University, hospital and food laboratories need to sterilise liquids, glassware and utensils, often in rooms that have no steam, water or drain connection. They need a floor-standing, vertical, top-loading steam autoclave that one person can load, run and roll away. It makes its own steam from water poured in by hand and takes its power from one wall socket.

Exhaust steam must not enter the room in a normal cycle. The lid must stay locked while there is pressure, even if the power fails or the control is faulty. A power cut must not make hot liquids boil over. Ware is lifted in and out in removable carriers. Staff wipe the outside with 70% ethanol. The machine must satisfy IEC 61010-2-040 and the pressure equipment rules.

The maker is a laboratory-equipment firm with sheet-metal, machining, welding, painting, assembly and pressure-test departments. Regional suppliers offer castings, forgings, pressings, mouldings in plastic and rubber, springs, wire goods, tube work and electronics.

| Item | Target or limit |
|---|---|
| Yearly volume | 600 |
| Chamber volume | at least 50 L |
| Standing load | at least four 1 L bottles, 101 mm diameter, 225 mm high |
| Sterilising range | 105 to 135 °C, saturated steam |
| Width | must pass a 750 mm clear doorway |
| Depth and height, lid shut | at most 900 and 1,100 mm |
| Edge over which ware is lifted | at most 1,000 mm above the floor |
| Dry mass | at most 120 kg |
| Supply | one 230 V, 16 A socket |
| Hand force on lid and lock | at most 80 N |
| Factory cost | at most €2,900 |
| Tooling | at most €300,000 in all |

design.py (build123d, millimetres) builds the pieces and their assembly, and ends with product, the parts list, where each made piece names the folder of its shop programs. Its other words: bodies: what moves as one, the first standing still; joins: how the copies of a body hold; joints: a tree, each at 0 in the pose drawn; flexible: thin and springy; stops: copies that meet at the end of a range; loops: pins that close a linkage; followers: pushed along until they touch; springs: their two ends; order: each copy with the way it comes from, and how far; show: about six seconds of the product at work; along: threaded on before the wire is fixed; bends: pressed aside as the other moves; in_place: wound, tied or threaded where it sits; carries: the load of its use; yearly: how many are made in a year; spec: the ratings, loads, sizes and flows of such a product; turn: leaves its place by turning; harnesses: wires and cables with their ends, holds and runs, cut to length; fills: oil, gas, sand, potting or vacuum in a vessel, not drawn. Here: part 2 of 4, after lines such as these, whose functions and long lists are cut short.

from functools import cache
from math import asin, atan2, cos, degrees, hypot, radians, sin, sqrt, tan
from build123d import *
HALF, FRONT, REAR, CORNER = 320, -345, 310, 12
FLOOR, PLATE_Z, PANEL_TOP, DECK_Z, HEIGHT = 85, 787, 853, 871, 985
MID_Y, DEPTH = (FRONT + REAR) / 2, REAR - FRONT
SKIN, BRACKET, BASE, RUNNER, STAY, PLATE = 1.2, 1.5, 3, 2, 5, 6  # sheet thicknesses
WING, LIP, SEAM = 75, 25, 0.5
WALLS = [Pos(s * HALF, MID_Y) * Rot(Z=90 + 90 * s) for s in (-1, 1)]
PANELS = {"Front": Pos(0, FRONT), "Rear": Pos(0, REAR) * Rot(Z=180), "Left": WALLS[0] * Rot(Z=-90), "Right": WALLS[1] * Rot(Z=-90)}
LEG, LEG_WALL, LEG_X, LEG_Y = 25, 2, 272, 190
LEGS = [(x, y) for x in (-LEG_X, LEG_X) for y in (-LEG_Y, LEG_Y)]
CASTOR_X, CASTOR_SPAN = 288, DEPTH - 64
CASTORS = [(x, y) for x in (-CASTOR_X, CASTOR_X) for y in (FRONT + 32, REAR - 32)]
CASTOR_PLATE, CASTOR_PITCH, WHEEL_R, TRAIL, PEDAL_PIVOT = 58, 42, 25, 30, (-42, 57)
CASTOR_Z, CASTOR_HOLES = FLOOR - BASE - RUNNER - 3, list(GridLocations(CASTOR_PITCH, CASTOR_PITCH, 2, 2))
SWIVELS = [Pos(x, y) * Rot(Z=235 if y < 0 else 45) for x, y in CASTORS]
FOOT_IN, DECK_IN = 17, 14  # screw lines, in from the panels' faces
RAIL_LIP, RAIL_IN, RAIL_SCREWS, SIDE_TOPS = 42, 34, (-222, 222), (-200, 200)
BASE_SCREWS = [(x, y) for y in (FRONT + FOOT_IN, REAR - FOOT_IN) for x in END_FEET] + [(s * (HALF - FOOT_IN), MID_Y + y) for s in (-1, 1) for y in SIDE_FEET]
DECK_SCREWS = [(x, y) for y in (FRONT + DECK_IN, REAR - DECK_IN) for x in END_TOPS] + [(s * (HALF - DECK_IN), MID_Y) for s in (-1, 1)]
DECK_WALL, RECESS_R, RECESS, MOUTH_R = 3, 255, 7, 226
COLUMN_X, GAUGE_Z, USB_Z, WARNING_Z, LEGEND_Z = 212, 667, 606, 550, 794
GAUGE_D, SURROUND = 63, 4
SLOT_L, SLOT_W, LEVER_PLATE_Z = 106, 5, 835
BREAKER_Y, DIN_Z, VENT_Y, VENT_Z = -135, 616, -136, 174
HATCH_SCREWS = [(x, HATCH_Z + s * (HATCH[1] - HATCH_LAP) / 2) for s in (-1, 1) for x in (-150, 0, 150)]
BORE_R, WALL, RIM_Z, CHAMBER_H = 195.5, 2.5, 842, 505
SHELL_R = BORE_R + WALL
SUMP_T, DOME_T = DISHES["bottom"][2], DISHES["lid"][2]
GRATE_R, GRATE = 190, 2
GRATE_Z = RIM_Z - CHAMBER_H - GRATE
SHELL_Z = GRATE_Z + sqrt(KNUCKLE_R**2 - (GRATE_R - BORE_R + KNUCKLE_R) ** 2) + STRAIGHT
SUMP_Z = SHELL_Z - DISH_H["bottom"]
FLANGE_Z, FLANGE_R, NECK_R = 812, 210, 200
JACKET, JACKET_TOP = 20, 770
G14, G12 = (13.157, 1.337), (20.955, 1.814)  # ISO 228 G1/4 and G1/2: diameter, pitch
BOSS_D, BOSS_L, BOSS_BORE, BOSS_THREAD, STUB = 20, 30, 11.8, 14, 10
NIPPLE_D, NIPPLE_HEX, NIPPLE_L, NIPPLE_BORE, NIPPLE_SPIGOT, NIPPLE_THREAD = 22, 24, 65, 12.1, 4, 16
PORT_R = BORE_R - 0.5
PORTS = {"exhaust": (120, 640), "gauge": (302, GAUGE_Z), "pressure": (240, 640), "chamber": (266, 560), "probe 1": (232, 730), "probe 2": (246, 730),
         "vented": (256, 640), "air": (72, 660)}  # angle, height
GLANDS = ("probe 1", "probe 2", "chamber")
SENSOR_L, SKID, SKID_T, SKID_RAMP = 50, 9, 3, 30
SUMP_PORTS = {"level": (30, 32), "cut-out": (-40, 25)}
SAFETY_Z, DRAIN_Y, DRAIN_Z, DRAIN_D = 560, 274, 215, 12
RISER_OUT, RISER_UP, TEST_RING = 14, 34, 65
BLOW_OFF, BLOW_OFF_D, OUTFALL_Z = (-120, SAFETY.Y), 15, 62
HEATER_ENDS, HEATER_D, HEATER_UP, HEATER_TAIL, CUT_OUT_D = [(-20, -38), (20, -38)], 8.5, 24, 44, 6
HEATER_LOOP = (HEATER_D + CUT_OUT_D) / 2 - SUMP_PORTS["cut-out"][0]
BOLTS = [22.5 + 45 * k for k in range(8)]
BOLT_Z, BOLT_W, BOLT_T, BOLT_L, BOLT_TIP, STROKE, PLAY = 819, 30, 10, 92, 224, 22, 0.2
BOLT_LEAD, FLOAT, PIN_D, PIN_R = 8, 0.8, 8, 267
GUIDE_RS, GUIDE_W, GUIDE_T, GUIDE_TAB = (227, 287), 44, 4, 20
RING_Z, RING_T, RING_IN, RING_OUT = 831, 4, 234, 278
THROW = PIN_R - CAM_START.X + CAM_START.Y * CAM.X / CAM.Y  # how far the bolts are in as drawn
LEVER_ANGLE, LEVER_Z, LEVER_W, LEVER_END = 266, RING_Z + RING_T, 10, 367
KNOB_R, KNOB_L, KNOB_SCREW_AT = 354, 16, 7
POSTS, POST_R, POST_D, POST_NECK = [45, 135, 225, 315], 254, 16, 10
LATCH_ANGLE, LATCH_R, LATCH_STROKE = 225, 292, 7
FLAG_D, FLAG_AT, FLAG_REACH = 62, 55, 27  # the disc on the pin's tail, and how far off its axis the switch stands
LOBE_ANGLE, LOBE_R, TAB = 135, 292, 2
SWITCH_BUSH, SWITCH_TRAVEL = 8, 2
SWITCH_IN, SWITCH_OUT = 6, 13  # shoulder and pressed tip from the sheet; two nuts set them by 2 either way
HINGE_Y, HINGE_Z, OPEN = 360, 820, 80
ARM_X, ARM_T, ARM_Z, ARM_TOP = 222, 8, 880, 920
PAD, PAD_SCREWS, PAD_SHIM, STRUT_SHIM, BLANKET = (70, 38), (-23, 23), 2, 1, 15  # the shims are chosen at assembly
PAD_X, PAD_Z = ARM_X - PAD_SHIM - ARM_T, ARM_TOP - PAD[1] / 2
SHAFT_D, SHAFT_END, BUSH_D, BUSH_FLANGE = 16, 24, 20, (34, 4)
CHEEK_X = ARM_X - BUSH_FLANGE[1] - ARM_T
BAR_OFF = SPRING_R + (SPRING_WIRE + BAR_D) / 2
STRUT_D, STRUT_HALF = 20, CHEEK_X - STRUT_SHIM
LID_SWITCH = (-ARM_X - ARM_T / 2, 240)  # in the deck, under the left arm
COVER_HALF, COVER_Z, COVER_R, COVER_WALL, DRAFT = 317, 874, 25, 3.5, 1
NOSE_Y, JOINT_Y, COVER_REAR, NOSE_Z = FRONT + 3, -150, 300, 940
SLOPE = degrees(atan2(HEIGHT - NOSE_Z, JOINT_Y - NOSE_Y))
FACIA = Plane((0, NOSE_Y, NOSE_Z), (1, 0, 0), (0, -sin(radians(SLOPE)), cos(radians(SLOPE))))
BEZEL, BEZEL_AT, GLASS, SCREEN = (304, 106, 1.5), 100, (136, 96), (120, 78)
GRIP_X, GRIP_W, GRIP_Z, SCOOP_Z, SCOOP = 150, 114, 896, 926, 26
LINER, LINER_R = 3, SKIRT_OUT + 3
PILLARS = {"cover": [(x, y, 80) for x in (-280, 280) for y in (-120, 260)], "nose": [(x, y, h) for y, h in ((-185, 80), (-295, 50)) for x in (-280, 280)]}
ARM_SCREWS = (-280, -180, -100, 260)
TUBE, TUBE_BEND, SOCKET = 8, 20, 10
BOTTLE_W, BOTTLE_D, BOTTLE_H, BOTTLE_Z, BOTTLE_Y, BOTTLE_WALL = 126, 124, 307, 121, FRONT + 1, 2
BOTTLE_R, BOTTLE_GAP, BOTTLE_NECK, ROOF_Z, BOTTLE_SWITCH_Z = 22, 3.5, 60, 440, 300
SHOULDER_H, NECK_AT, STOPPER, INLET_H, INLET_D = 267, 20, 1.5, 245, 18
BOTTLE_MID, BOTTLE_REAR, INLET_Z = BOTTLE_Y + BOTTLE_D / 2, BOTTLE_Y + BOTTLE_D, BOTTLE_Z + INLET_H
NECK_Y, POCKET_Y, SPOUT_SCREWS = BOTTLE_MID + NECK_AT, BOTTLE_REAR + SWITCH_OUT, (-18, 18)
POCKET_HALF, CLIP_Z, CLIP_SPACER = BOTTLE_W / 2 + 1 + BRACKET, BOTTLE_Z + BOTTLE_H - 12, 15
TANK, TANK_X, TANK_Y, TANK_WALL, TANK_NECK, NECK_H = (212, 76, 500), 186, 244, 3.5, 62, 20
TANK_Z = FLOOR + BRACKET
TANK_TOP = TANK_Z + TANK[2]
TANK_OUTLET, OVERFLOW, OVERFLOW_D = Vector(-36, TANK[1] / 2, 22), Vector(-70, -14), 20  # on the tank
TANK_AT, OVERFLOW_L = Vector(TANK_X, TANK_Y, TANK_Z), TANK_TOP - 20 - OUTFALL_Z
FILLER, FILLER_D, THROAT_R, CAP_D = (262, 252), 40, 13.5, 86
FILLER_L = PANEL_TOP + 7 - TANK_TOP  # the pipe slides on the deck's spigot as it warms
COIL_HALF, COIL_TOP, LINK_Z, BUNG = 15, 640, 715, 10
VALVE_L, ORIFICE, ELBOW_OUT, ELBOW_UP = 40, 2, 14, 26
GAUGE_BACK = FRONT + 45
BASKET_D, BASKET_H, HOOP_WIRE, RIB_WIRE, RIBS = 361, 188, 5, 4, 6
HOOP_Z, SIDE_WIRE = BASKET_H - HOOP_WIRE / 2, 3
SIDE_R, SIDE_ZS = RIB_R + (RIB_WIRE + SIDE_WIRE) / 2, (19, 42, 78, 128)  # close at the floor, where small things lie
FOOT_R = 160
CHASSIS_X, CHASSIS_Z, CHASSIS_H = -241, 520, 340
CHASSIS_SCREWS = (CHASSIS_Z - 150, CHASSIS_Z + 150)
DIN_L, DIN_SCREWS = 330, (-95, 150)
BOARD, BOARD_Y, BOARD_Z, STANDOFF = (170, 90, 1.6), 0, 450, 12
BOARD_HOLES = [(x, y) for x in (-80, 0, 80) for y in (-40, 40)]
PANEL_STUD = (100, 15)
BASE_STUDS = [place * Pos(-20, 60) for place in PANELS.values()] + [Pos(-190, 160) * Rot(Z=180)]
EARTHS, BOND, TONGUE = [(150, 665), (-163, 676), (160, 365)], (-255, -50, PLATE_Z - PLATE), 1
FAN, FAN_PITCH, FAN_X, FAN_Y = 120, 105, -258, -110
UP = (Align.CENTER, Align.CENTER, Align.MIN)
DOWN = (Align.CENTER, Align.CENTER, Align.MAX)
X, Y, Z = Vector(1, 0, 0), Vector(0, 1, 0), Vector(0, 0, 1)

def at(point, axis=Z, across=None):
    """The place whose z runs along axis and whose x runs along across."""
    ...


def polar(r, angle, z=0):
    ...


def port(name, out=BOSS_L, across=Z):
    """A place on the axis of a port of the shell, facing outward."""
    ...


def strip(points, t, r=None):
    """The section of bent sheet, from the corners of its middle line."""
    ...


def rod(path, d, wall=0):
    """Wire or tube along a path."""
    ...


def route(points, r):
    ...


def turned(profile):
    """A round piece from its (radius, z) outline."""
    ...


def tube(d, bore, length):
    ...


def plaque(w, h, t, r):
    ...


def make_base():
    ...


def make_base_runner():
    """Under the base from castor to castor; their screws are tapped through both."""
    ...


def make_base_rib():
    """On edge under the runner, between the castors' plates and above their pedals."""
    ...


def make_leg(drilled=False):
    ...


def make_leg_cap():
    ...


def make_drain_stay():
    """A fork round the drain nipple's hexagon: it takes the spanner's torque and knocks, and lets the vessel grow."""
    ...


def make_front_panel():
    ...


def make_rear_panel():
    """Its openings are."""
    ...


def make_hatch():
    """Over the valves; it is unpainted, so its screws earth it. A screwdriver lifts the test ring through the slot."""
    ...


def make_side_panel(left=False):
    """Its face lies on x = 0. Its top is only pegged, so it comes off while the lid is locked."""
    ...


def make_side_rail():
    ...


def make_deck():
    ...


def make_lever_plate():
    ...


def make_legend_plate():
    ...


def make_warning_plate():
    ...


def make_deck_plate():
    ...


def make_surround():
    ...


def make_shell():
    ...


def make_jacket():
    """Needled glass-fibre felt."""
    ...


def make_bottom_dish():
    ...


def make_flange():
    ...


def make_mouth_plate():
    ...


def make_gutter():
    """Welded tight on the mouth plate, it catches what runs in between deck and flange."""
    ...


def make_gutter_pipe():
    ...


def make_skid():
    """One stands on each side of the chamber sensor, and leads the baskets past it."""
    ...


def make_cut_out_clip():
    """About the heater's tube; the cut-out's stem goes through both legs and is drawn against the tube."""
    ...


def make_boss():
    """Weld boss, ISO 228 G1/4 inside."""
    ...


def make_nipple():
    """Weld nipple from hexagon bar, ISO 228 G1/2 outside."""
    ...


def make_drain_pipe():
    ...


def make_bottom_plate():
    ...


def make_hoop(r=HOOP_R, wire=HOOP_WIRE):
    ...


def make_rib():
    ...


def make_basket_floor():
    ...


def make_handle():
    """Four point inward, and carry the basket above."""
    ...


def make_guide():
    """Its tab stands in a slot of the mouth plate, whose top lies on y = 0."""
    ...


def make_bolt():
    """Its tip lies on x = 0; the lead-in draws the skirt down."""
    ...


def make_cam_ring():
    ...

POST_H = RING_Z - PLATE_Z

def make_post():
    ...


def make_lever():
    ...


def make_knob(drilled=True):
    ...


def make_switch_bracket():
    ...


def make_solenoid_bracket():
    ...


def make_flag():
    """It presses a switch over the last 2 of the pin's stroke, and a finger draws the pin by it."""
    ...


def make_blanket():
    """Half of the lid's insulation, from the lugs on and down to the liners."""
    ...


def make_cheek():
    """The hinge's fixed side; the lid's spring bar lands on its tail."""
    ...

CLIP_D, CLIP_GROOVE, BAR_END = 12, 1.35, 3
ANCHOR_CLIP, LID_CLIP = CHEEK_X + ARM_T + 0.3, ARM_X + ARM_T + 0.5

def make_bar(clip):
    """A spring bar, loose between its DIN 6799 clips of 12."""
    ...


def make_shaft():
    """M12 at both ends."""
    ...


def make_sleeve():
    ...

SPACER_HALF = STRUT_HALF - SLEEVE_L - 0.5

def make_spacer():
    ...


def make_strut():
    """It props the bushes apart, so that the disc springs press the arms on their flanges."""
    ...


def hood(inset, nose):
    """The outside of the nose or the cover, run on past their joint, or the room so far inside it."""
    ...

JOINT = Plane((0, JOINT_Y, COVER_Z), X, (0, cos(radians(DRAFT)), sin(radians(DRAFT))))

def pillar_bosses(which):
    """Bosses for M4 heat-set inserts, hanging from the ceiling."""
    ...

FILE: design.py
def scoops(grow=0):
    """The thumb hollows over the grips."""
    with BuildPart() as hollows:
        with BuildSketch(Plane((0, NOSE_Y, SCOOP_Z - grow))):
            with GridLocations(2 * GRIP_X, 0, 2, 1):
                RectangleRounded(GRIP_W + 2 * grow, 2 * (SCOOP + grow), 14 + grow)
        extrude(amount=30, taper=-3)
        fillet(hollows.edges().group_by(Axis.Z)[0], 3 + grow)
    return hollows.part


def nose_body():
    with BuildPart() as body:
        add(hood(0, True))
        split(bisect_by=JOINT, keep=Keep.BOTTOM)
        add(scoops(), mode=Mode.SUBTRACT)
        with BuildSketch(FACIA.offset(-BEZEL[2])):
            with Locations((0, BEZEL_AT)):
                RectangleRounded(BEZEL[0] + 0.4, BEZEL[1] + 0.4, 8)
        extrude(amount=3, taper=-SLOPE - 2, mode=Mode.SUBTRACT)
    return body.part


def lap(deep=2):
    """The nose's ledge under the cover's front edge."""
    with BuildPart() as ledge:
        with BuildSketch(Plane((0, JOINT_Y - 2, HEIGHT - COVER_WALL - 0.2))):
            Rectangle(540, 20)
        extrude(amount=deep, dir=-Z, taper=-DRAFT)
    return ledge.part


def make_nose():
    with BuildPart() as room:
        add(hood(COVER_WALL, True))
        add(scoops(3), mode=Mode.SUBTRACT)
        with BuildSketch(Plane((0, NOSE_Y + SCOOP - 3, ARM_Z + 0.5))):
            with GridLocations(2 * GRIP_X, 0, 2, 1):
                Rectangle(GRIP_W + 20, 1.8)  # the wall behind the fingers, straight
        extrude(amount=75, taper=-0.5, mode=Mode.SUBTRACT)
    with BuildPart() as nose:
        add(nose_body())
        add(room.part, mode=Mode.SUBTRACT)
        add([pillar_bosses("nose"), lap()])
        with BuildSketch(Plane((0, NOSE_Y, COVER_Z))):
            with GridLocations(2 * GRIP_X, 0, 2, 1):
                Rectangle(GRIP_W + 1, 20)
        extrude(amount=GRIP_Z - COVER_Z, taper=3, mode=Mode.SUBTRACT)
        with BuildSketch(Plane(FACIA.from_local_coords((0, BEZEL_AT, -3)) - 20 * Z)):
            Rectangle(SCREEN[0] + 4, SCREEN[1] + 3)
        extrude(amount=40, taper=3, mode=Mode.SUBTRACT)
    return nose.part


GRILLE_X, GRILLE = 107, (46, 56)
GRILLE_LINES = [((x - GRILLE[0] / 2, y), (x + GRILLE[0] / 2, y)) for x in (-GRILLE_X, GRILLE_X) for y in (GRILLE[1] * k / 4 for k in range(-2, 3))]
GRILLE_LINES += [((x + s * GRILLE[0] / 2, -GRILLE[1] / 2 - 3), (x + s * GRILLE[0] / 2, GRILLE[1] / 2 + 3)) for x in (-GRILLE_X, GRILLE_X) for s in (-1, 1)]


def make_bezel():
    with BuildPart() as bezel:
        add(plaque(*BEZEL, 8))
        add(plaque(GLASS[0] + 0.6, GLASS[1] + 0.6, BEZEL[2], 3), mode=Mode.SUBTRACT)
        for (x0, y0), (x1, y1) in GRILLE_LINES:
            with Locations(((x0 + x1) / 2, (y0 + y1) / 2, BEZEL[2])):
                Box(x1 - x0 + 0.4, y1 - y0 + 0.4, 0.6, mode=Mode.SUBTRACT)
    return bezel.part


def make_liner(which):
    """The flat underside of the nose or of the cover."""
    inset = COVER_WALL + 0.5
    front, rear = (NOSE_Y + inset, JOINT_Y) if which == "nose" else (JOINT_Y + SEAM, COVER_REAR - inset)
    with BuildPart() as liner:
        with BuildSketch() as outline:
            with Locations((0, (front + rear) / 2)):
                Rectangle(2 * (COVER_HALF - inset), rear - front)
            if which == "nose":
                fillet(outline.vertices().group_by(Axis.Y)[0], COVER_R - inset)
                with Locations((0, NOSE_Y)), GridLocations(2 * GRIP_X, 0, 2, 1):
                    RectangleRounded(GRIP_W, 2 * SCOOP - 8, 3, mode=Mode.SUBTRACT)
            else:
                fillet(outline.vertices().group_by(Axis.Y)[-1], 3)
                with Locations(LID_SWITCH):
                    Circle(6, mode=Mode.SUBTRACT)
            Circle(LINER_R, mode=Mode.SUBTRACT)
            with Locations([(x, y) for x, y, _ in PILLARS[which]], [(s * (ARM_X + ARM_T / 2), y) for s in (-1, 1) for y in ARM_SCREWS]):
                Circle(2.5, mode=Mode.SUBTRACT)
        extrude(amount=LINER)
    return liner.part


# ---- Water and steam


def bottle_body(inset=0, neck=0):
    """The high front is its handle: fingers hook under the lip behind it."""
    with BuildPart() as body:
        with BuildSketch(Plane.XZ):
            with Locations((0, BOTTLE_H / 2)):
                RectangleRounded(BOTTLE_W - 2 * inset, BOTTLE_H - 2 * inset, BOTTLE_R - inset)
        extrude(amount=BOTTLE_D / 2 - inset, both=True)
        fillet(body.edges().filter_by(Plane.XZ), 7 - inset)
        with BuildSketch(Plane.YZ) as hook:
            Polygon((-46, SHOULDER_H), (80, SHOULDER_H), (80, 330), (-32, 330), (-32, BOTTLE_H - 15), (-46, BOTTLE_H - 15), align=None)
            fillet(hook.vertices(), 6)
            if inset:
                offset(amount=inset)
        extrude(amount=BOTTLE_W, both=True, mode=Mode.SUBTRACT)
        fillet(body.edges(Select.NEW), 5 - inset)
        with BuildPart(mode=Mode.SUBTRACT) as fingers:
            with Locations((0, -BOTTLE_D / 2, 167)), GridLocations(BOTTLE_W, 0, 2, 1):
                Box(44 + 2 * inset, 60 + 2 * inset, 117 + 2 * inset)
            fillet(fingers.edges(), 4 + inset)
        fillet(body.edges(Select.NEW), 5 - inset)
        with Locations((0, NECK_AT, BOTTLE_H + neck)):
            Cylinder(BOTTLE_NECK / 2 - inset, 50 + neck, align=DOWN)
        fillet(body.edges(Select.NEW).filter_by(GeomType.CIRCLE), 2 + inset)
        with BuildSketch(Plane.XZ.offset(BOTTLE_D / 2 - inset)):
            with Locations((0, 149)):
                RectangleRounded(64 - inset, 126 - inset, 5)  # label panel
            with Locations((-16, 216)):
                SlotOverall(36, 2)  # high-level mark
        extrude(amount=0.5)
    return body.part


def make_bottle():
    with BuildPart() as bottle:
        add(bottle_body())
        add(bottle_body(BOTTLE_WALL), mode=Mode.SUBTRACT)
        with Locations(at((0, BOTTLE_D / 2, INLET_H), Y)):
            Hole(INLET_D / 2, 10)
    return bottle.part


def make_bottle_socket():
    """In the bottle's rear wall: it carries the dip tube, and seals on the spout as the bottle goes home."""
    r, bore = INLET_D / 2, TUBE / 2 - 0.2
    return turned([(bore, -22), (6, -22), (6, -6), (r + 1.2, -BOTTLE_WALL), (r, -BOTTLE_WALL), (r, 0), (13, 0), (13, 2), (9.5, 2), (9.5, 5), (8, 5), (bore, 0)])


DIP_PATH = route([(0, BOTTLE_D / 2 - 12, INLET_H), (0, 12, INLET_H), (0, 12, 15)], TUBE_BEND)
FUNNEL = [(25, STOPPER), (8, -13), (8, -16)]


def make_dip_tube():
    return rod(DIP_PATH, TUBE, 1)


def make_stopper():
    """Its funnel vents the bottle and takes the gutter's water."""
    plug = BOTTLE_NECK / 2 - BOTTLE_WALL + 0.3
    return turned(FUNNEL + [(9, -16), (25, -2), (25.5, -9), (plug - 1.3, -9), (plug, -6), (plug, 0), (34, 0), (34, STOPPER)])


def make_bottle_tray():
    """Its rear lip, on y = 0, stops the bottle."""
    m, long = BRACKET / 2, BOTTLE_D - 8
    half = POCKET_HALF - m
    with BuildPart() as tray:
        with BuildSketch(Plane.YZ):
            add(strip([(-long, -m), (m, -m), (m, 30)], BRACKET))
        extrude(amount=half - 4, both=True)
        with BuildSketch(Plane.XZ.offset(4)):
            add(strip([(-half, 50), (-half, -m), (half, -m), (half, 50)], BRACKET))
        extrude(amount=long - 4)
    return tray.part


def make_pocket():
    """Its back lies on y = 0; it keeps hands from the cabinet's inside."""
    m, deep = BRACKET / 2, BOTTLE_D + SWITCH_OUT - 2
    half = POCKET_HALF + m
    with BuildPart() as pocket:
        with BuildSketch(Plane.XY.offset(FLOOR)):
            add(strip([(-half, -deep), (-half, -m), (half, -m), (half, -deep)], BRACKET))
        extrude(amount=ROOF_Z - FLOOR - 3)
        with BuildSketch(Plane.YZ):
            add(strip([(-m, FLOOR), (-m, ROOF_Z + m), (-deep, ROOF_Z + m)], BRACKET))
        extrude(amount=half - 4, both=True)
        with Locations((0, -deep, FLOOR)):
            Box(3 * half, 2 * LIP, 6, mode=Mode.SUBTRACT)  # over the panel's lip
        with BuildSketch(Plane.XZ.offset(5)):  # walls and roof meet, and are welded
            with Locations((0, ROOF_Z + m)):
                Rectangle(2 * half + BRACKET, BRACKET)
            with Locations((0, ROOF_Z - 2.3)), GridLocations(2 * half, 0, 2, 1):
                Rectangle(BRACKET, 4)
        extrude(amount=deep - 5)
        with Locations((0, NECK_Y - POCKET_Y, ROOF_Z)):
            Hole(DRAIN_D / 2 + 2, 5)
        with BuildSketch(Plane.XZ):
            for x, z, r in [(0, BOTTLE_SWITCH_Z, 4.1), (0, CLIP_Z, 2.5)] + [(x, INLET_Z, 1.6) for x in SPOUT_SCREWS]:
                with Locations((x, z)):
                    Circle(r)
            with Locations((0, INLET_Z + 6)):
                SlotCenterToCenter(12, TUBE + 3, rotation=90)
        extrude(amount=BRACKET, mode=Mode.SUBTRACT)
    return pocket.part


def tank_body(inset=0, neck=0):
    with BuildPart() as body:
        with Locations((0, 0, inset)):
            add(plaque(*(size - 2 * inset for size in TANK), 25 - inset))
        fillet(body.edges().filter_by(Plane.XY), 6 - inset)
        with Locations((0, 0, TANK[2] - 10)):
            Cylinder(TANK_NECK / 2 - inset, 10 + NECK_H + neck, align=UP)
        fillet(body.edges(Select.NEW).filter_by(GeomType.CIRCLE), 0.8 + inset)
    return body.part


TANK_HOLES = [(Vector(*FILLER, TANK_TOP) - TANK_AT, Z, 25), (TANK_OUTLET, Y, NIPPLE_D), (OVERFLOW, -Z, OVERFLOW_D)]


def make_tank():
    with BuildPart() as tank:
        add(tank_body())
        add(tank_body(TANK_WALL), mode=Mode.SUBTRACT)
        for point, out, d in TANK_HOLES:
            with Locations(at(point, out)):
                Hole(d / 2, 10)
    return tank.part


def make_tank_tray():
    m, x, y = BRACKET / 2, TANK[0] / 2 + 1.25, TANK[1] / 2 + 1.25
    with BuildPart() as tray:
        for plane, half, across in ((Plane.XZ, x, y), (Plane.YZ, y, x)):
            with BuildSketch(plane):
                add(strip([(-half, 45), (-half, m), (half, m), (half, 45)], BRACKET))
            extrude(amount=across - 4, both=True)
        with Locations(Pos(CASTORS[3]) * Pos(-TANK_X, -TANK_Y) * CASTOR_HOLES[0]):
            Hole(4)  # over a castor screw
        with Locations(OVERFLOW):
            Hole(OVERFLOW_D / 2 + 4)
        with Locations(TANK_OUTLET - 13 * Z):
            Box(36, 10, 45, align=UP, mode=Mode.SUBTRACT)
    return tray.part


def make_filler_pipe():
    return tube(FILLER_D, FILLER_D - 6, FILLER_L)


def make_filler_seal():
    """A cuff over the pipe's rim, whose lip closes round the deck's spigot."""
    r, lip = FILLER_D / 2 - 0.3, THROAT_R + 1.7
    return turned([(lip, 0), (r, 0), (r, -10), (r + 2.5, -10), (r + 2.5, 2.5), (lip + 1.5, 2.5), (lip, 1)])


def make_overflow():
    """A standpipe: what is poured in too much leaves under the base."""
    return tube(OVERFLOW_D, OVERFLOW_D - 4, OVERFLOW_L)


def make_filler_cap():
    """A plug with a vent hole."""
    plug = THROAT_R + 0.4
    return turned([(1, 0), (plug - 3.2, 0), (plug - 3, -12), (plug - 1, -12), (plug, -9), (plug, 0), (CAP_D / 2 - 4, 0), (CAP_D / 2, 1.5), (CAP_D / 2, 2.5), (1, 2.5)])


def make_bung():
    with BuildPart() as bung:
        Cylinder(TANK_NECK / 2 - TANK_WALL + 0.4, BUNG, align=UP)
        with Locations((-COIL_HALF, -COIL_HALF), (COIL_HALF, -COIL_HALF), (0, 0)):
            Hole(TUBE / 2 - 0.2)
    return bung.part


def coil_path():
    """Four upright passes that go through the tank's neck."""
    corners = [Vector(x, y) * COIL_HALF for x, y in ((-1, -1), (-1, 1), (1, 1), (1, -1))]
    levels = [COIL_TOP, TANK_Z + 40, TANK_TOP - 80, TANK_Z + 40, COIL_TOP]
    with BuildLine() as path:
        for k, corner in enumerate(corners):
            run = Line(corner + levels[k] * Z, corner + levels[k + 1] * Z)
            if k < 3:
                TangentArc(run @ 1, corners[k + 1] + levels[k + 1] * Z, tangent=run % 1)
    return path.wire()


def make_coil():
    return rod(coil_path(), TUBE, 1)


ELBOWS = [port("exhaust", BOSS_L + VALVE_L), port("gauge", across=-Z), at((COLUMN_X, GAUGE_BACK, GAUGE_Z), Y, -Z)]
ELBOW_SEATS = [(place * Pos(ELBOW_UP - SOCKET, 0, ELBOW_OUT)).position for place in ELBOWS]
UNIONS = [Vector(TANK_X + s * COIL_HALF, TANK_Y - COIL_HALF, COIL_TOP + 5) for s in (-1, 1)]
SPOUT = Vector(COLUMN_X, BOTTLE_REAR - 9, INLET_Z)


def bridge(a, b, z):
    return route([a, (a.X, a.Y, z), (b.X, b.Y, z), b], TUBE_BEND)


EXHAUST_PATH = bridge(ELBOW_SEATS[0], UNIONS[0] + 5 * Z, LINK_Z)
SIPHON_PATH = bridge(ELBOW_SEATS[1], ELBOW_SEATS[2], GAUGE_Z - 90)
SPOUT_PATH = route([UNIONS[1] + 5 * Z, UNIONS[1] + 65 * Z, (245, 120, 670), (245, -70, 500), SPOUT + 75 * Y, SPOUT], TUBE_BEND)


def make_exhaust_tube():
    return rod(EXHAUST_PATH, TUBE, 1)


def make_siphon():
    return rod(SIPHON_PATH, TUBE, 1)


def make_spout():
    return rod(SPOUT_PATH, TUBE, 1)


def make_spout_flange():
    with BuildPart() as flange:
        add(plaque(52, 42, TAB, 4))
        Hole(TUBE / 2 + 0.1)
        with Locations([(x, 0) for x in SPOUT_SCREWS]):
            Hole(2.75)
    return flange.part


# ---- Electrics


def make_chassis():
    """Carries the electrics between the left legs, and shields them from the vessel. Its slotted ears lie on the legs' outer faces."""
    m, face = BRACKET / 2, -LEG_X - LEG / 2
    half = LEG_Y - LEG / 2 - 3 - m
    side = [(face - m, LEG_Y + 11), (face - m, half), (CHASSIS_X + m, half)]
    with BuildPart() as chassis:
        with BuildSketch(Plane.XY.offset(CHASSIS_Z)):
            add(strip(side + [(x, -y) for x, y in side[::-1]], BRACKET))
        extrude(amount=CHASSIS_H / 2, both=True)
        with BuildSketch(Plane.YZ.offset(face + 5)):
            with Locations((0, CHASSIS_Z)):
                Rectangle(DEPTH, CHASSIS_H)
            with Locations([(0, z) for z in CHASSIS_SCREWS]):
                Rectangle(DEPTH, 24, mode=Mode.SUBTRACT)
        extrude(amount=-10, mode=Mode.SUBTRACT)
        with BuildSketch(Plane.YZ.offset(face)):
            with Locations([(y, z) for y in (-LEG_Y, LEG_Y) for z in CHASSIS_SCREWS]):
                SlotOverall(9, 5)
        extrude(amount=-BRACKET, mode=Mode.SUBTRACT)
        with BuildSketch(Plane.YZ.offset(CHASSIS_X)):
            with Locations([(y, DIN_Z) for y in DIN_SCREWS]):
                Circle(1.6)
            with Locations((BOARD_Y, BOARD_Z)), Locations(BOARD_HOLES):
                Circle(2.1)
            with Locations(EARTHS):
                Circle(2.5)
        extrude(amount=BRACKET, mode=Mode.SUBTRACT)
    return chassis.part


def make_fan_bracket():
    m = TAB / 2
    with BuildPart() as bracket:
        with BuildSketch(Plane.XZ):
            add(strip([(25, FLOOR + m), (m, FLOOR + m), (m, VENT_Z + FAN / 2 + 4)], TAB))
        extrude(amount=FAN / 2 + 4, both=True)
        with Locations(at((0, 0, VENT_Z), X)):
            Hole(FAN / 2 - 3)
            with GridLocations(FAN_PITCH, FAN_PITCH, 2, 2):
                Hole(2.25)
    return bracket.part


def make_board():
    with BuildPart() as board:
        Box(*BOARD, align=UP)
        with Locations(BOARD_HOLES):
            Hole(1.6)
    return board.part


# ---- Bought parts


def hexagon(across, z0, z1):
    with BuildPart() as bar:
        with BuildSketch(Plane.XY.offset(z0)):
            RegularPolygon(across / 2, 6, major_radius=False)
        extrude(amount=z1 - z0)
    return bar.part


@cache
def screw(d, length, head, high):
    with BuildPart() as fastener:
        Cylinder(head / 2, high, align=UP)
        fillet(fastener.edges().sort_by(Axis.Z)[-1], 0.6 if high >= d else high * 0.6)
        Cylinder(d / 2, length, align=DOWN)
        add(hexagon(0.65 * d, high / 2, high), mode=Mode.SUBTRACT)
    return fastener.part


@cache
def nut(d, across, high):
    with BuildPart() as fastener:
        add(hexagon(across, 0, high))
        Hole(d / 2)
    return fastener.part


@cache
def hexagon_screw(d, length, across, high):
    with BuildPart() as fastener:
        add(hexagon(across, 0, high))
        Cylinder(d / 2, length, align=DOWN)
    return fastener.part


def make_pillar(length):
    with BuildPart() as pillar:
        add([hexagon(7, 0, length), tube(4, 0, length + 7)])
        Hole(2, 10)
    return pillar.part


def make_castor():
    """Plate, fork, wheel and brake pedal."""
    top = CASTOR_Z
    with BuildPart() as plate:
        with Locations((0, 0, top)):
            add(plaque(CASTOR_PLATE, CASTOR_PLATE, FLOOR - BASE - RUNNER - top, 8))
            Cylinder(6, 12, align=DOWN)
            with Locations(CASTOR_HOLES):
                Hole(2.75)
    with BuildPart() as fork:
        with BuildSketch(Plane.XZ) as side:
            Polygon((-50, 62), (-50, 42), (-38, 17), (-22, 17), (16, 44), (16, top - 5), (-14, top - 5), (-23, 62), align=None)
            fillet(side.vertices(), 5)
        extrude(amount=15, both=True)
        with Locations((-TRAIL, 0)):
            Box(80, 25, 2 * (top - 12), mode=Mode.SUBTRACT)
        with Locations((0, 0, top)):
            Cylinder(22, 12, align=DOWN)
            Hole(6.05, 13)
        for (x, z), r in (((-TRAIL, WHEEL_R), 4), (PEDAL_PIVOT, 2)):
            with Locations(at((x, 0, z), Y)):
                Cylinder(r, 30)
    with BuildPart() as wheel:
        with Locations(at((-TRAIL, 0, WHEEL_R), Y)):
            Cylinder(WHEEL_R, 24)
            fillet(wheel.edges().filter_by(GeomType.CIRCLE), 4)
            Hole(4.05)
    with BuildPart() as pedal:
        with BuildSketch(Plane.XZ):
            with Locations(PEDAL_PIVOT):
                Polygon((5, 4), (-26, 5), (-26, 0), (-20, -2), (-19, -11.5), (-10.5, -11.5), (5, -4), align=None)
                Circle(2.05, mode=Mode.SUBTRACT)
        extrude(amount=12, both=True)
    return plate.part, fork.part, wheel.part, pedal.part


def make_sensor(body, stem, bore=0):
    """A screw-in unit with a G1/4 stub; body and stem are (diameter, length)."""
    with BuildPart() as sensor:
        add([hexagon(17, 0, 7), Pos(Z=7) * tube(body[0], 0, body[1] - 7)])
        Cylinder(G14[0] / 2, STUB, align=DOWN)
        Cylinder(stem[0] / 2, stem[1], align=DOWN)
        if bore:
            Hole(bore / 2)
    return sensor.part


PROBE_LEAD = [(0, 0, 22), (0, 0, -BOSS_L - 6)]


def make_chamber_sensor():
    """Its sheath is bent to lie along the wall, in the steam."""
    return rod(route(PROBE_LEAD + [Vector(PROBE_LEAD[1]) - SENSOR_L * X], 8), 2.5)


def make_probe():
    """Its lead of about 630 hangs in a hank between basket and wall until the tip is put in a bottle."""
    hank = [Vector(PROBE_LEAD[1]) - fold for fold in ((190, 0), (190, 16), (30, 16), (30, 32), (290, 32))]
    return rod(route(PROBE_LEAD + hank, 7), 2.5)


def make_float_switch():
    return turned([(0, 6), (4, 6), (4, -55), (9.5, -55), (9.5, -71), (0, -71)])


def make_heater():
    """Its inner loop lies against the cut-out's stem. Silicone boots are moulded over its ends and leads."""
    x, y = HEATER_ENDS[1]
    half = [(x, y, 0)] + [(*corner, HEATER_UP) for corner in ((x, y), (45, -115), (115, -50), (115, 50), (80, 105), (HEATER_LOOP, 105), (HEATER_LOOP, -10))]
    with BuildPart() as heater:
        add(rod(route(half + [(-x, y, z) for x, y, z in half[::-1]], 16), HEATER_D))
        with Locations(HEATER_ENDS):
            add(turned([(0, 5), (11, 5), (11, 2), (7, 2), (7, -15), (6, -15), (6, -40), (3, -HEATER_TAIL), (0, -HEATER_TAIL)]))
    return heater.part


def make_elbow():
    with BuildPart() as elbow:
        add(hexagon(17, 0, ELBOW_OUT + 9))
        Cylinder(G14[0] / 2, STUB, align=DOWN)
        with Locations(at((0, 0, ELBOW_OUT), X)):
            add(hexagon(14, 0, ELBOW_UP))
        with Locations(at((ELBOW_UP, 0, ELBOW_OUT), X)):
            CounterBoreHole(2.9, TUBE / 2, SOCKET, ELBOW_UP)
        Hole(3, ELBOW_OUT + 3.5)
    return elbow.part


def make_riser():
    """A street elbow that stands the safety valve upright."""
    with BuildPart() as elbow:
        add(hexagon(27, -14, RISER_OUT + 13))
        with Locations(at((RISER_UP, 0, RISER_OUT), X)):
            Cylinder(G12[0] / 2, RISER_UP, align=DOWN)
            Hole(6.5, RISER_UP)
        with Locations(at((0, 0, -14), -Z)):
            CounterBoreHole(7, G12[0] / 2, 15, RISER_OUT + 22)
    return elbow.part


def make_union(across=14):
    with BuildPart() as union:
        add(hexagon(across, -SOCKET - 5, SOCKET + 5))
        with Locations([at((0, 0, s * (SOCKET + 5)), s * Z) for s in (-1, 1)]):
            CounterBoreHole(3, TUBE / 2, SOCKET)
    return union.part


def make_exhaust_valve():
    """Body with coil, and the armature that keeps the orifice shut until the coil lifts it."""
    middle = at((0, 0, VALVE_L / 2), X)
    with BuildPart() as valve:
        Box(24, 24, VALVE_L, align=UP)
        Cylinder(G14[0] / 2, STUB, align=DOWN)
        with Locations((32, 0, VALVE_L / 2)):
            Box(40, 28, 30)
        with Locations((0, 0, VALVE_L)):
            CounterBoreHole(ORIFICE / 2, G14[0] / 2, STUB + 3)
        with Locations((0, 0, VALVE_L / 2 - 6)):
            Cylinder(3, VALVE_L, align=DOWN, mode=Mode.SUBTRACT)
        with Locations(middle * Pos(0, 0, -3)):
            Cylinder(4.05, 27, align=UP, mode=Mode.SUBTRACT)
    with BuildPart() as armature:
        with Locations(middle * Pos(0, 0, -3)):
            Cylinder(4, 21, align=UP)
    return valve.part, armature.part


def make_safety_valve():
    with BuildPart() as valve:
        add([hexagon(27, -14, 22), tube(22, 0, 56)])
        with Locations(at((0, 0, 12), Y)):
            Cylinder(9.5, 28, align=UP)
        with Locations(at((0, 28, 12), Y)):
            CounterBoreHole(6.5, BLOW_OFF_D / 2, 12, 16)
        with Locations(at((0, 0, TEST_RING), X)):
            Torus(11, 1.2)  # test ring
        with Locations((0, 0, 1)):
            Cylinder(G12[0] / 2, 15, align=DOWN, mode=Mode.SUBTRACT)
    return valve.part


def make_drain_valve():
    """Body with a barb for hose of 12 bore, and the ball with stem and handle."""
    stem = at((0, 0, 16), -Y)
    with BuildPart() as valve:
        add([hexagon(27, -14, 32), turned([(0, 32), (6, 32), (6, 40), (7, 40), (6, 47), (7, 47), (5.7, 55), (0, 55)])])
        with Locations(at((0, 0, -14), -Z)):
            CounterBoreHole(4.5, G12[0] / 2, 15)
        with Locations(stem):
            Sphere(9.05, mode=Mode.SUBTRACT)
            Cylinder(3.05, 20, align=UP, mode=Mode.SUBTRACT)
    with BuildPart() as ball:
        with Locations(stem):
            Sphere(9)
            Cylinder(3, 22, align=UP)
            with Locations((22, 0, 22)):
                add(plaque(60, 14, 4, 5))
            with Locations((20, 0, 23)):
                Box(8, 17, 10)
        with Locations(at((0, 0, 16), X)):
            Hole(4.5)
    return valve.part, ball.part


def make_gauge():
    """Case with dial, needle and lens."""
    back = FRONT - GAUGE_BACK
    with BuildPart() as case:
        add(turned([(0, -28), (GAUGE_D / 2, -28), (GAUGE_D / 2, SURROUND), (34, SURROUND), (34, 11), (33, 12), (28.5, 12), (28.5, 7), (0, 7)]))
        add(hexagon(19, back, -28))
        with Locations((0, 0, back)):
            Hole(G14[0] / 2, STUB + 3)
        with Locations((0, 0, 7)):
            Hole(1.05, 5)
            with PolarLocations(25.5, 31, -45, 270, endpoint=True):
                Box(3, 0.5, 0.6, mode=Mode.SUBTRACT)
            with PolarLocations(23, 7, -45, 270, endpoint=True):
                Box(4, 0.9, 0.6, mode=Mode.SUBTRACT)
    with BuildPart() as needle:
        with BuildSketch(Plane.XY.offset(7.5)):
            Polygon((-7, 1.2), (-7, -1.2), (23, -0.3), (23, 0.3), align=None, rotation=225)
            Circle(3)
        extrude(amount=1)
        with Locations((0, 0, 8)):
            Cylinder(1, 6, align=DOWN)
    return case.part, needle.part, turned([(0, 10), (28.5, 10), (28.5, 11.5), (0, 11.5)])


def make_switch():
    with BuildPart() as switch:
        with Locations((0, 0, -SWITCH_IN)):
            Box(18, 12, 20, align=DOWN)
            Cylinder(SWITCH_BUSH / 2, SWITCH_IN + 8, align=UP)
        Hole(2.05, 8)
    return switch.part, turned([(0, -7), (2, -7), (2, SWITCH_OUT), (0, SWITCH_OUT)])


def make_solenoid():
    """Body, and the pin with its M4 tail."""
    tip = LATCH_R - RING_OUT - 0.3
    body = turned([(1.55, -45), (13, -45), (13, 0), (7, 0), (7, 12), (4.05, 12), (4.05, -25), (1.55, -25)])
    return body, turned([(0, -FLAG_AT - 9), (2, -FLAG_AT - 9), (2, -FLAG_AT), (4, -FLAG_AT), (4, -45 - LATCH_STROKE), (1.5, -45 - LATCH_STROKE), (1.5, -25), (4, -25), (4, tip - 0.5), (3.5, tip), (0, tip)])


def make_din_rail():
    with BuildPart() as rail:  # EN 60715, 35 x 7.5
        with BuildSketch(Plane.YZ):
            add(strip([(-17.5, 7), (-13, 7), (-13, 0.5), (13, 0.5), (13, 7), (17.5, 7)], 1, 0.5))
        extrude(amount=DIN_L / 2, both=True)
        with Locations([(-y, 0) for y in DIN_SCREWS]):
            Hole(2.5)
    return rail.part


def make_module(width, high=66):
    """A unit that clips on the rail."""
    with BuildPart() as module:
        with BuildSketch(Plane.YZ):
            Polygon((0, 7.5), (17.5, 7.5), (17.5, 4), (42, 4), (42, 48), (30, 48), (30, high), (0, high), align=None)
            mirror(about=Plane.YZ)
        extrude(amount=width / 2, both=True)
    return module.part


TOGGLE_Z = 66


def make_breaker():
    pivot = at((0, 0, TOGGLE_Z), X)
    with BuildPart() as breaker:
        add(make_module(54, 73))
        with Locations(pivot):
            Cylinder(6.1, 16.4)
        with Locations((0, 0, TOGGLE_Z + 3)):
            Box(16.4, 16, 10, align=UP, mode=Mode.SUBTRACT)
    with BuildPart() as toggle:
        with Locations(pivot):
            Cylinder(6, 16)
        with Locations(Pos(0, 0, TOGGLE_Z) * Rot(X=-20)):
            Box(16, 4, 14, align=UP)
    return breaker.part, toggle.part


def make_fan():
    with BuildPart() as fan:
        with BuildSketch():
            RectangleRounded(FAN, FAN, 6)
            Circle(FAN / 2 - 3, mode=Mode.SUBTRACT)
            Circle(22)
            with PolarLocations(38, 7):
                Rectangle(44, 10, rotation=20)
            with GridLocations(FAN_PITCH, FAN_PITCH, 2, 2):
                Circle(2.25, mode=Mode.SUBTRACT)
        extrude(amount=25)
    return fan.part


def make_usb():
    with BuildPart() as socket:  # USB-A, mouth 12.5 x 5.1
        with BuildSketch(Plane.XZ):
            Polygon((0, 0.6), (7.9, 0.6), (7.9, 0), (7.15, 0), (7.15, -SKIN), (7.65, -SKIN), (7.15, -6), (7.15, -24), (0, -24), align=None)
            mirror(about=Plane.YZ)
        extrude(amount=3.4, both=True)
        Box(12.5, 5.1, 20, mode=Mode.SUBTRACT)
        with Locations((0, 1, -1)):
            Box(11, 1.8, 10, align=DOWN)
    return socket.part


def make_ethernet():
    with BuildPart() as socket:  # RJ45, mouth 11.9 x 8.3
        add(turned([(0, 2), (14, 2), (14, 0), (11, 0), (11, -35), (0, -35)]))
        Box(11.9, 8.3, 28, mode=Mode.SUBTRACT)
    return socket.part


def make_gland(d, high, cord):
    with BuildPart() as gland:
        add([hexagon(d + 3, 0, 3.5), turned([(0, -8), (d / 2, -8), (d / 2, 5.5), (d / 2 + 2.5, 5.5), (d / 2 + 2.5, high - 5), (d / 2, high), (0, high)])])
        Hole(cord / 2)
    return gland.part


PLUG, PLUG_NECK = Pos(-318, REAR + 42, 582) * Rot(Y=20) * at((0, 0, 0), X), (0, 58, -22)


def make_plug():
    with BuildPart() as plug:  # CEE 7/7: pins of 4.8, 19 apart
        Cylinder(18, 30, align=DOWN)
        fillet(plug.edges().filter_by(GeomType.CIRCLE), 3)
        with Locations(at((0, 0, PLUG_NECK[2]), Y)):
            Cone(7.8, 6.5, PLUG_NECK[1], align=UP)
        with GridLocations(0, 19, 1, 2):
            Cylinder(2.4, 19, align=UP)
    return plug.part


@cache
def make_tie_mount():
    with BuildPart() as mount:
        add([plaque(16, 16, 1.5, 2), plaque(9, 6, 4.5, 1)])
        with Locations((0, 0, 1.5)):
            Box(4, 8, 1.8, align=UP, mode=Mode.SUBTRACT)
    return mount.part


def make_bottle_clip():
    """About the bottle's neck, which its jaws draw home."""
    half = [(16, POCKET_Y - NECK_Y - BRACKET - CLIP_SPACER - 0.4), (32, 10), (32, -2.5), (25.6, -16.2), (32, -25)]
    with BuildPart() as clip:
        extrude(strip([(-x, y) for x, y in half[::-1]] + half, 0.8, 2), 7, both=True)
        with Locations(at((0, 0, 0), Y)):
            Hole(2.25)
    return clip.part


def make_grommet():
    return turned([(DRAIN_D / 2 + r, z) for r, z in ((-0.1, -2), (2, -2), (3.2, 0), (2, 0), (2, BRACKET), (4, BRACKET), (4, BRACKET + 2), (-0.1, BRACKET + 2))])


# ---- Places

SIDES = (-1, 1)


def axis(place):
    return Plane(place).z_dir


def spot(place, x, y, z):
    return (place * Pos(x, y, z)).position


def on_front(x, z):
    return at((x, FRONT, z), -Y)


def on_rear(x, z, out=0):
    return at((x, REAR + out, z), Y)


def in_rear(x, z):
    return at((x, REAR - SKIN, z), -Y)


def on_chassis(y, z, out=0):
    return at((CHASSIS_X - out, y, z), -X, -Y)


def on_hinge(x, way=1):
    return at((way * x, HINGE_Y, HINGE_Z), way * X)


def sump(name, out=BOSS_L):
    return at((*SUMP_PORTS[name], SUMP_Z - out), -Z)


BOTTLE_AT = Vector(COLUMN_X, BOTTLE_MID, BOTTLE_Z)
STOPPER_AT = BOTTLE_AT + (0, NECK_AT, BOTTLE_H)
BASKET_ZS = [GRATE_Z + GRATE + k * BASKET_H for k in range(2)]
SWITCH_TAB = Rot(Z=LOBE_ANGLE) * Pos(LOBE_R, SWITCH_OUT, PLATE_Z) * Rot(Z=90)
SOLENOID_TAB = Rot(Z=LATCH_ANGLE) * Pos(LATCH_R, 0, PLATE_Z)
FLAG_TAB = SOLENOID_TAB * Pos(FLAG_AT - LATCH_STROKE - SWITCH_OUT, FLAG_REACH) * Rot(Z=180)
IN_TAB = at((0, 0, POST_H + RING_T / 2), -X)
LATCH = SOLENOID_TAB * IN_TAB
SWITCHES = [SWITCH_TAB * IN_TAB, at((*LID_SWITCH, ARM_Z - SWITCH_OUT), Z, Y), at((COLUMN_X, POCKET_Y, BOTTLE_SWITCH_Z), -Y), FLAG_TAB * IN_TAB]
ON_FACIA = FACIA.location * Pos(0, BEZEL_AT, -BEZEL[2])
KNOB = at(polar(KNOB_R, LEVER_ANGLE, LEVER_Z + RING_T / 2), polar(1, LEVER_ANGLE), polar(1, LEVER_ANGLE + 90))
DRAIN_NIPPLES = [Vector(0, DRAIN_Y, DRAIN_Z), TANK_AT + TANK_OUTLET - NIPPLE_SPIGOT * Y]
DRAIN_VALVES = {name: at(point + NIPPLE_L * Y, Y) for name, point in zip(("drain", "tank drain"), DRAIN_NIPPLES)}
ON_PADS = [at((s * PAD_X, 0, PAD_Z), s * X) for s in SIDES]
ON_ARMS = [at((s * (ARM_X + ARM_T), y, PAD_Z), s * X) for s in SIDES for y in PAD_SCREWS]
ALL_PILLARS = PILLARS["cover"] + PILLARS["nose"]
BOARD_SPOTS = [(BOARD_Y + y, BOARD_Z + z) for y, z in BOARD_HOLES]
STUDS = [  # earth studs: in which copy, where, and its thickness
    *[("Chassis-1", on_chassis(y, z), BRACKET) for y, z in EARTHS],
    *[("Base plate-1", Pos(Z=FLOOR) * place, BASE) for place in BASE_STUDS],
    *[(f"{name} panel-1", place * Pos(*PANEL_STUD, FLOOR + SKIN) * Rot(Z=180), SKIN) for name, place in PANELS.items()],
]
MOUNTS = {  # adhesive tie mounts: on which copy, where, facing, and the way of the wires
    **{f"front {k}": ("Left leg-1", (-LEG_X, -LEG_Y - LEG / 2, z), -Y, Z) for k, z in enumerate((530, 680), 1)},
    **{f"rear {k}": ("Left leg-2", (-LEG_X, LEG_Y + LEG / 2, z), Y, Z) for k, z in enumerate((540, 740), 1)},
    **{key: ("Chassis-1", (CHASSIS_X, y, z), -X, along) for key, y, z, along in (("top", -10, 680, Y), ("middle", 75, 520, Y), ("drop", 135, 370, Z), ("low", 18, 365, Z))},
    **{f"floor {k}": ("Base plate-1", (x, y, FLOOR), Z, X) for k, (x, y) in enumerate(((-130, 20), (140, -120)), 1)},
    "across": ("Left leg-1", (-LEG_X, -LEG_Y - LEG / 2, 425), -Y, X),
    "roof": ("Bottle pocket-1", (COLUMN_X - 32, -236, ROOF_Z + BRACKET), Z, X),
    "back": ("Left leg-2", (-LEG_X - LEG / 2, LEG_Y, 610), -X, Z),
    "latch": ("Mouth plate-1", (-165, -278, PLATE_Z), Z, Y),
    **{f"hatch {k}": ("Rear panel-1", (x, REAR - SKIN, 740), -Y, X) for k, x in enumerate((-110, 110), 1)},
    **{f"arm {k}": ("Lid arm-1", (-ARM_X - ARM_T, y, ARM_Z + 16), -X, Y) for k, y in enumerate((318, 118, -82), 1)},
}

if __name__ == "__main__":
    castor_plate, castor_fork, castor_wheel, castor_pedal = make_castor()
    exhaust_valve, armature = make_exhaust_valve()
    drain_valve, drain_ball = make_drain_valve()
    gauge, needle, lens = make_gauge()
    switch, plunger = make_switch()
    solenoid, solenoid_pin = make_solenoid()
    breaker, toggle = make_breaker()
    boss, guide, bolt, rib = make_boss(), make_guide(), make_bolt(), make_rib()
    basket_floor, side_ring, blanket = make_basket_floor(), make_hoop(SIDE_R, SIDE_WIRE), make_blanket()
    sheet_screw, pan_m4 = screw(4.2, 9.5, 8, 3.5), screw(4, 8, 8, 3.1)
    assembly = Compound(children=[
        Pos(0, 0, FLOOR - BASE) * make_base(),  # Base plate-1
        *[Pos(s * CASTOR_X, MID_Y, FLOOR - BASE - RUNNER) * Rot(Z=90 - 90 * s) * make_base_runner() for s in SIDES],  # Base runner
        *[Pos(s * CASTOR_X, MID_Y, FLOOR - BASE - RUNNER) * make_base_rib() for s in SIDES],  # Base rib
        *[Pos(-LEG_X, s * LEG_Y, FLOOR) * Rot(Z=90) * make_leg(drilled=True) for s in SIDES],  # Left leg
        *[Pos(LEG_X, s * LEG_Y, FLOOR) * make_leg() for s in SIDES],  # Right leg
        *[Pos(x, y, PLATE_Z - 2 * PLATE) * make_leg_cap() for x, y in LEGS],  # Leg cap
        *[Pos(x, y, PLATE_Z) * screw(6, 16, 10, 6) for x, y in LEGS],  # Leg screw
        at((0, DRAIN_Y + NIPPLE_SPIGOT + STAY + 0.5, FLOOR), -Y) * make_drain_stay(),  # Drain stay-1
        *[Pos(spot) * castor_plate for spot in CASTORS],  # Castor plate
        *[swivel * castor_fork for swivel in SWIVELS],  # Castor fork
        *[swivel * castor_wheel for swivel in SWIVELS],  # Castor wheel
        *[swivel * castor_pedal for swivel in SWIVELS],  # Castor pedal
        *[Pos(spot) * hole * at((0, 0, CASTOR_Z), -Z) * screw(5, 8, 9.5, 2.75) for spot in CASTORS for hole in CASTOR_HOLES],  # Castor screw
        Pos(0, FRONT) * make_front_panel(),  # Front panel-1
        Pos(0, REAR) * make_rear_panel(),  # Rear panel-1
        at((0, REAR + SKIN, 0), -Y) * make_hatch(),  # Service hatch-1
        *[on_rear(x, z, SKIN) * sheet_screw for x, z in HATCH_SCREWS],  # Hatch screw

        WALLS[0] * make_side_panel(left=True),  # Left panel-1
        WALLS[1] * make_side_panel(),  # Right panel-1
        *[wall * make_side_rail() for wall in WALLS],  # Side rail
        *[at((x, y, FLOOR - BASE), -Z) * hexagon_screw(4.2, 13, 7, 2.8) for x, y in BASE_SCREWS],  # Base screw
        *[wall * at((DECK_IN, y, PLATE_Z + SKIN), -Z) * tube(4, 0, 8) for wall in WALLS for y in SIDE_TOPS],  # Panel peg
        *[wall * Pos(RAIL_IN, y, PLATE_Z + SKIN) * pan_m4 for wall in WALLS for y in RAIL_SCREWS],  # Rail screw
        Pos() * make_deck(),  # Deck-1
        *[Pos(x, y, PANEL_TOP + DECK_WALL) * sheet_screw for x, y in DECK_SCREWS],  # Deck screw
        Pos(289, -260, DECK_Z) * make_deck_plate(),  # Deck plate-1
        on_front(0, LEVER_PLATE_Z) * make_lever_plate(),  # Lever plate-1
        on_front(0, LEGEND_Z) * make_legend_plate(),  # Legend plate-1
        on_front(COLUMN_X, WARNING_Z) * make_warning_plate(),  # Warning plate-1
        on_front(COLUMN_X, GAUGE_Z) * make_surround(),  # Gauge surround-1
        on_front(COLUMN_X, GAUGE_Z) * gauge,  # Gauge-1
        on_front(COLUMN_X, GAUGE_Z) * needle,  # Gauge needle-1
        on_front(COLUMN_X, GAUGE_Z) * lens,  # Gauge lens-1
        at((COLUMN_X, FRONT + SKIN, GAUGE_Z), Y) * tube(74, GAUGE_D, 8),  # Gauge nut-1
        on_front(COLUMN_X, USB_Z) * make_usb(),  # USB socket-1
        Pos(0, 0, SHELL_Z) * make_shell(),  # Shell-1
        Pos(0, 0, SUMP_Z) * make_bottom_dish(),  # Bottom dish-1
        Pos(0, 0, FLANGE_Z) * make_flange(),  # Mouth flange-1
        Pos(0, 0, PLATE_Z - PLATE) * make_mouth_plate(),  # Mouth plate-1
        Pos(0, 0, PLATE_Z) * make_gutter(),  # Gutter wall-1
        Pos() * make_gutter_pipe(),  # Gutter pipe-1
        *[Rot(Z=PORTS["chamber"][0] + 5 * s) * at((BORE_R, SKID_T / 2, PORTS["chamber"][1]), -Y) * make_skid() for s in SIDES],  # Sensor skid
        *[place * boss for place in [port(name, 0) for name in PORTS] + [sump(name, 0) for name in SUMP_PORTS]],  # Port boss
        *[at(point, Y, Z) * make_nipple() for point in ((0, PORT_R, SAFETY_Z), DRAIN_NIPPLES[0])],  # Nipple
        Pos() * make_drain_pipe(),  # Drain pipe-1
        Pos(0, 0, SHELL_Z) * make_jacket(),  # Insulation jacket-1
        *[Pos(0, 0, z) * tube(2 * (SHELL_R + JACKET) + 1, 2 * (SHELL_R + JACKET), 8) for z in (440, 695)],  # Jacket band
        Pos(0, 0, SUMP_Z) * make_heater(),  # Heater-1
        *[Pos(x, y, SUMP_Z) * tube(20, 14.2, 2) for x, y in HEATER_ENDS],  # Heater seal
        *[at((x, y, SUMP_Z - SUMP_T), -Z) * nut(14, 21, 7) for x, y in HEATER_ENDS],  # Heater nut
        sump("level") * make_sensor((10, 20), (3, 62)),  # Level electrode-1
        sump("cut-out") * make_sensor((16, 24), (CUT_OUT_D, 66)),  # Overheat cut-out-1
        Pos(-HEATER_LOOP, SUMP_PORTS["cut-out"][1], SUMP_Z + HEATER_UP) * make_cut_out_clip(),  # Heater clip-1
        port("pressure") * make_sensor((16, 42), (8, 11)),  # Pressure transducer-1
        port("vented") * make_sensor((27, 42), (8, 11)),  # Pressure switch-1
        port("air") * make_sensor((40, 45), (8, 11)),  # Vacuum breaker-1
        port("chamber") * make_chamber_sensor(),  # Chamber sensor-1
        *[port(name) * make_sensor((14, 16), (8, 11), bore=2.5) for name in GLANDS],  # Probe gland
        *[port(f"probe {k}") * make_probe() for k in (1, 2)],  # Load probe
        Pos(0, 0, GRATE_Z) * make_bottom_plate(),  # Bottom plate-1
        *[Pos(0, 0, z) * Rot(Z=360 / RIBS * k) * rib for z in BASKET_ZS for k in range(RIBS)],  # Basket rib
        *[Pos(0, 0, z + HOOP_Z) * make_hoop() for z in BASKET_ZS],  # Basket hoop
        *[Pos(0, 0, z + up) * side_ring for z in BASKET_ZS for up in SIDE_ZS],  # Basket ring
        *[Pos(0, 0, z + 2 * RIB_WIRE) * basket_floor for z in BASKET_ZS],  # Basket floor
        *[Pos(0, 0, z + RIB_WIRE / 2) * make_hoop(FOOT_R, RIB_WIRE) for z in BASKET_ZS],  # Outer floor ring
        *[Pos(0, 0, z + HOOP_Z) * Rot(Z=90 * k) * make_handle() for z in BASKET_ZS for k in range(4)],  # Basket handle
        *[Rot(Z=a) * at((r, 0, PLATE_Z), X) * guide for a in BOLTS for r in GUIDE_RS],  # Bolt guide
        *[Rot(Z=a) * Pos(BOLT_TIP - THROW, 0, BOLT_Z) * bolt for a in BOLTS],  # Lock bolt
        *[Pos(polar(PIN_R - THROW, a, BOLT_Z)) * tube(PIN_D, 0, 18) for a in BOLTS],  # Follower pin
        *[Pos(polar(POST_R, a, PLATE_Z)) * make_post() for a in POSTS],  # Ring post
        *[Pos(polar(POST_R, a, LEVER_Z + 0.4)) * tube(18, 6.4, 1.6) for a in POSTS],  # Post washer
        *[Pos(polar(POST_R, a, LEVER_Z + 2)) * screw(6, 60, 10, 6) for a in POSTS],  # Post screw
        Pos(0, 0, RING_Z) * make_cam_ring(),  # Cam ring-1
        Pos(0, 0, LEVER_Z) * Rot(Z=LEVER_ANGLE) * make_lever(),  # Lock lever-1
        KNOB * make_knob(),  # Knob-1
        KNOB * at((0, -10, KNOB_SCREW_AT), -Y) * (Cylinder(1.5, 12, align=DOWN) - hexagon(1.5, -2, 0)),  # Knob screw-1
        SOLENOID_TAB * make_solenoid_bracket(),  # Solenoid bracket-1
        LATCH * solenoid,  # Lock solenoid-1
        LATCH * solenoid_pin,  # Solenoid pin-1
        LATCH * Pos(0, 0, GUIDE_T) * nut(14, 21, 7),  # Solenoid nut-1
        LATCH * Pos(0, 0, -FLAG_AT - TAB) * make_flag(),  # Pin flag-1
        LATCH * at((0, 0, -FLAG_AT - TAB), -Z) * nut(4, 7, 5),  # Flag nut-1
        *[place * make_switch_bracket() for place in (SWITCH_TAB, FLAG_TAB)],  # Switch bracket
        *[place * switch for place in SWITCHES],  # Limit switch
        *[place * Pos(0, 0, free) * plunger for place, free in zip(SWITCHES, (SWITCH_TRAVEL, 0, 0, SWITCH_TRAVEL))],  # Switch plunger
        *[place * Pos(0, 0, t) * nut(SWITCH_BUSH, 13, 4) for place, t in zip(2 * SWITCHES, (TAB, DECK_WALL + 1, BRACKET, TAB, -4, -3, -4, -4))],  # Switch nut
        *[on_hinge(x) * make_cheek() for x in (-CHEEK_X - ARM_T, CHEEK_X)],  # Hinge cheek
        Pos(0, -BAR_OFF, -BAR_OFF) * on_hinge(0) * make_bar(ANCHOR_CLIP),  # Anchor bar-1
        *[Pos(0, off, off) * on_hinge(x, s) * tube(23, CLIP_D, 1.3) for off, x in ((-BAR_OFF, ANCHOR_CLIP), (BAR_OFF, LID_CLIP)) for s in SIDES],  # Bar clip
        on_hinge(0) * make_shaft(),  # Hinge shaft-1
        *[on_hinge(SPACER_HALF + 0.25, s) * make_sleeve() for s in SIDES],  # Spring sleeve
        on_hinge(-SPACER_HALF) * make_spacer(),  # Spacer tube-1
        on_hinge(-STRUT_HALF) * make_strut(),  # Thrust tube-1
        *[on_hinge(STRUT_HALF, s) * tube(22, SHAFT_D, STRUT_SHIM) for s in SIDES],  # Thrust shim
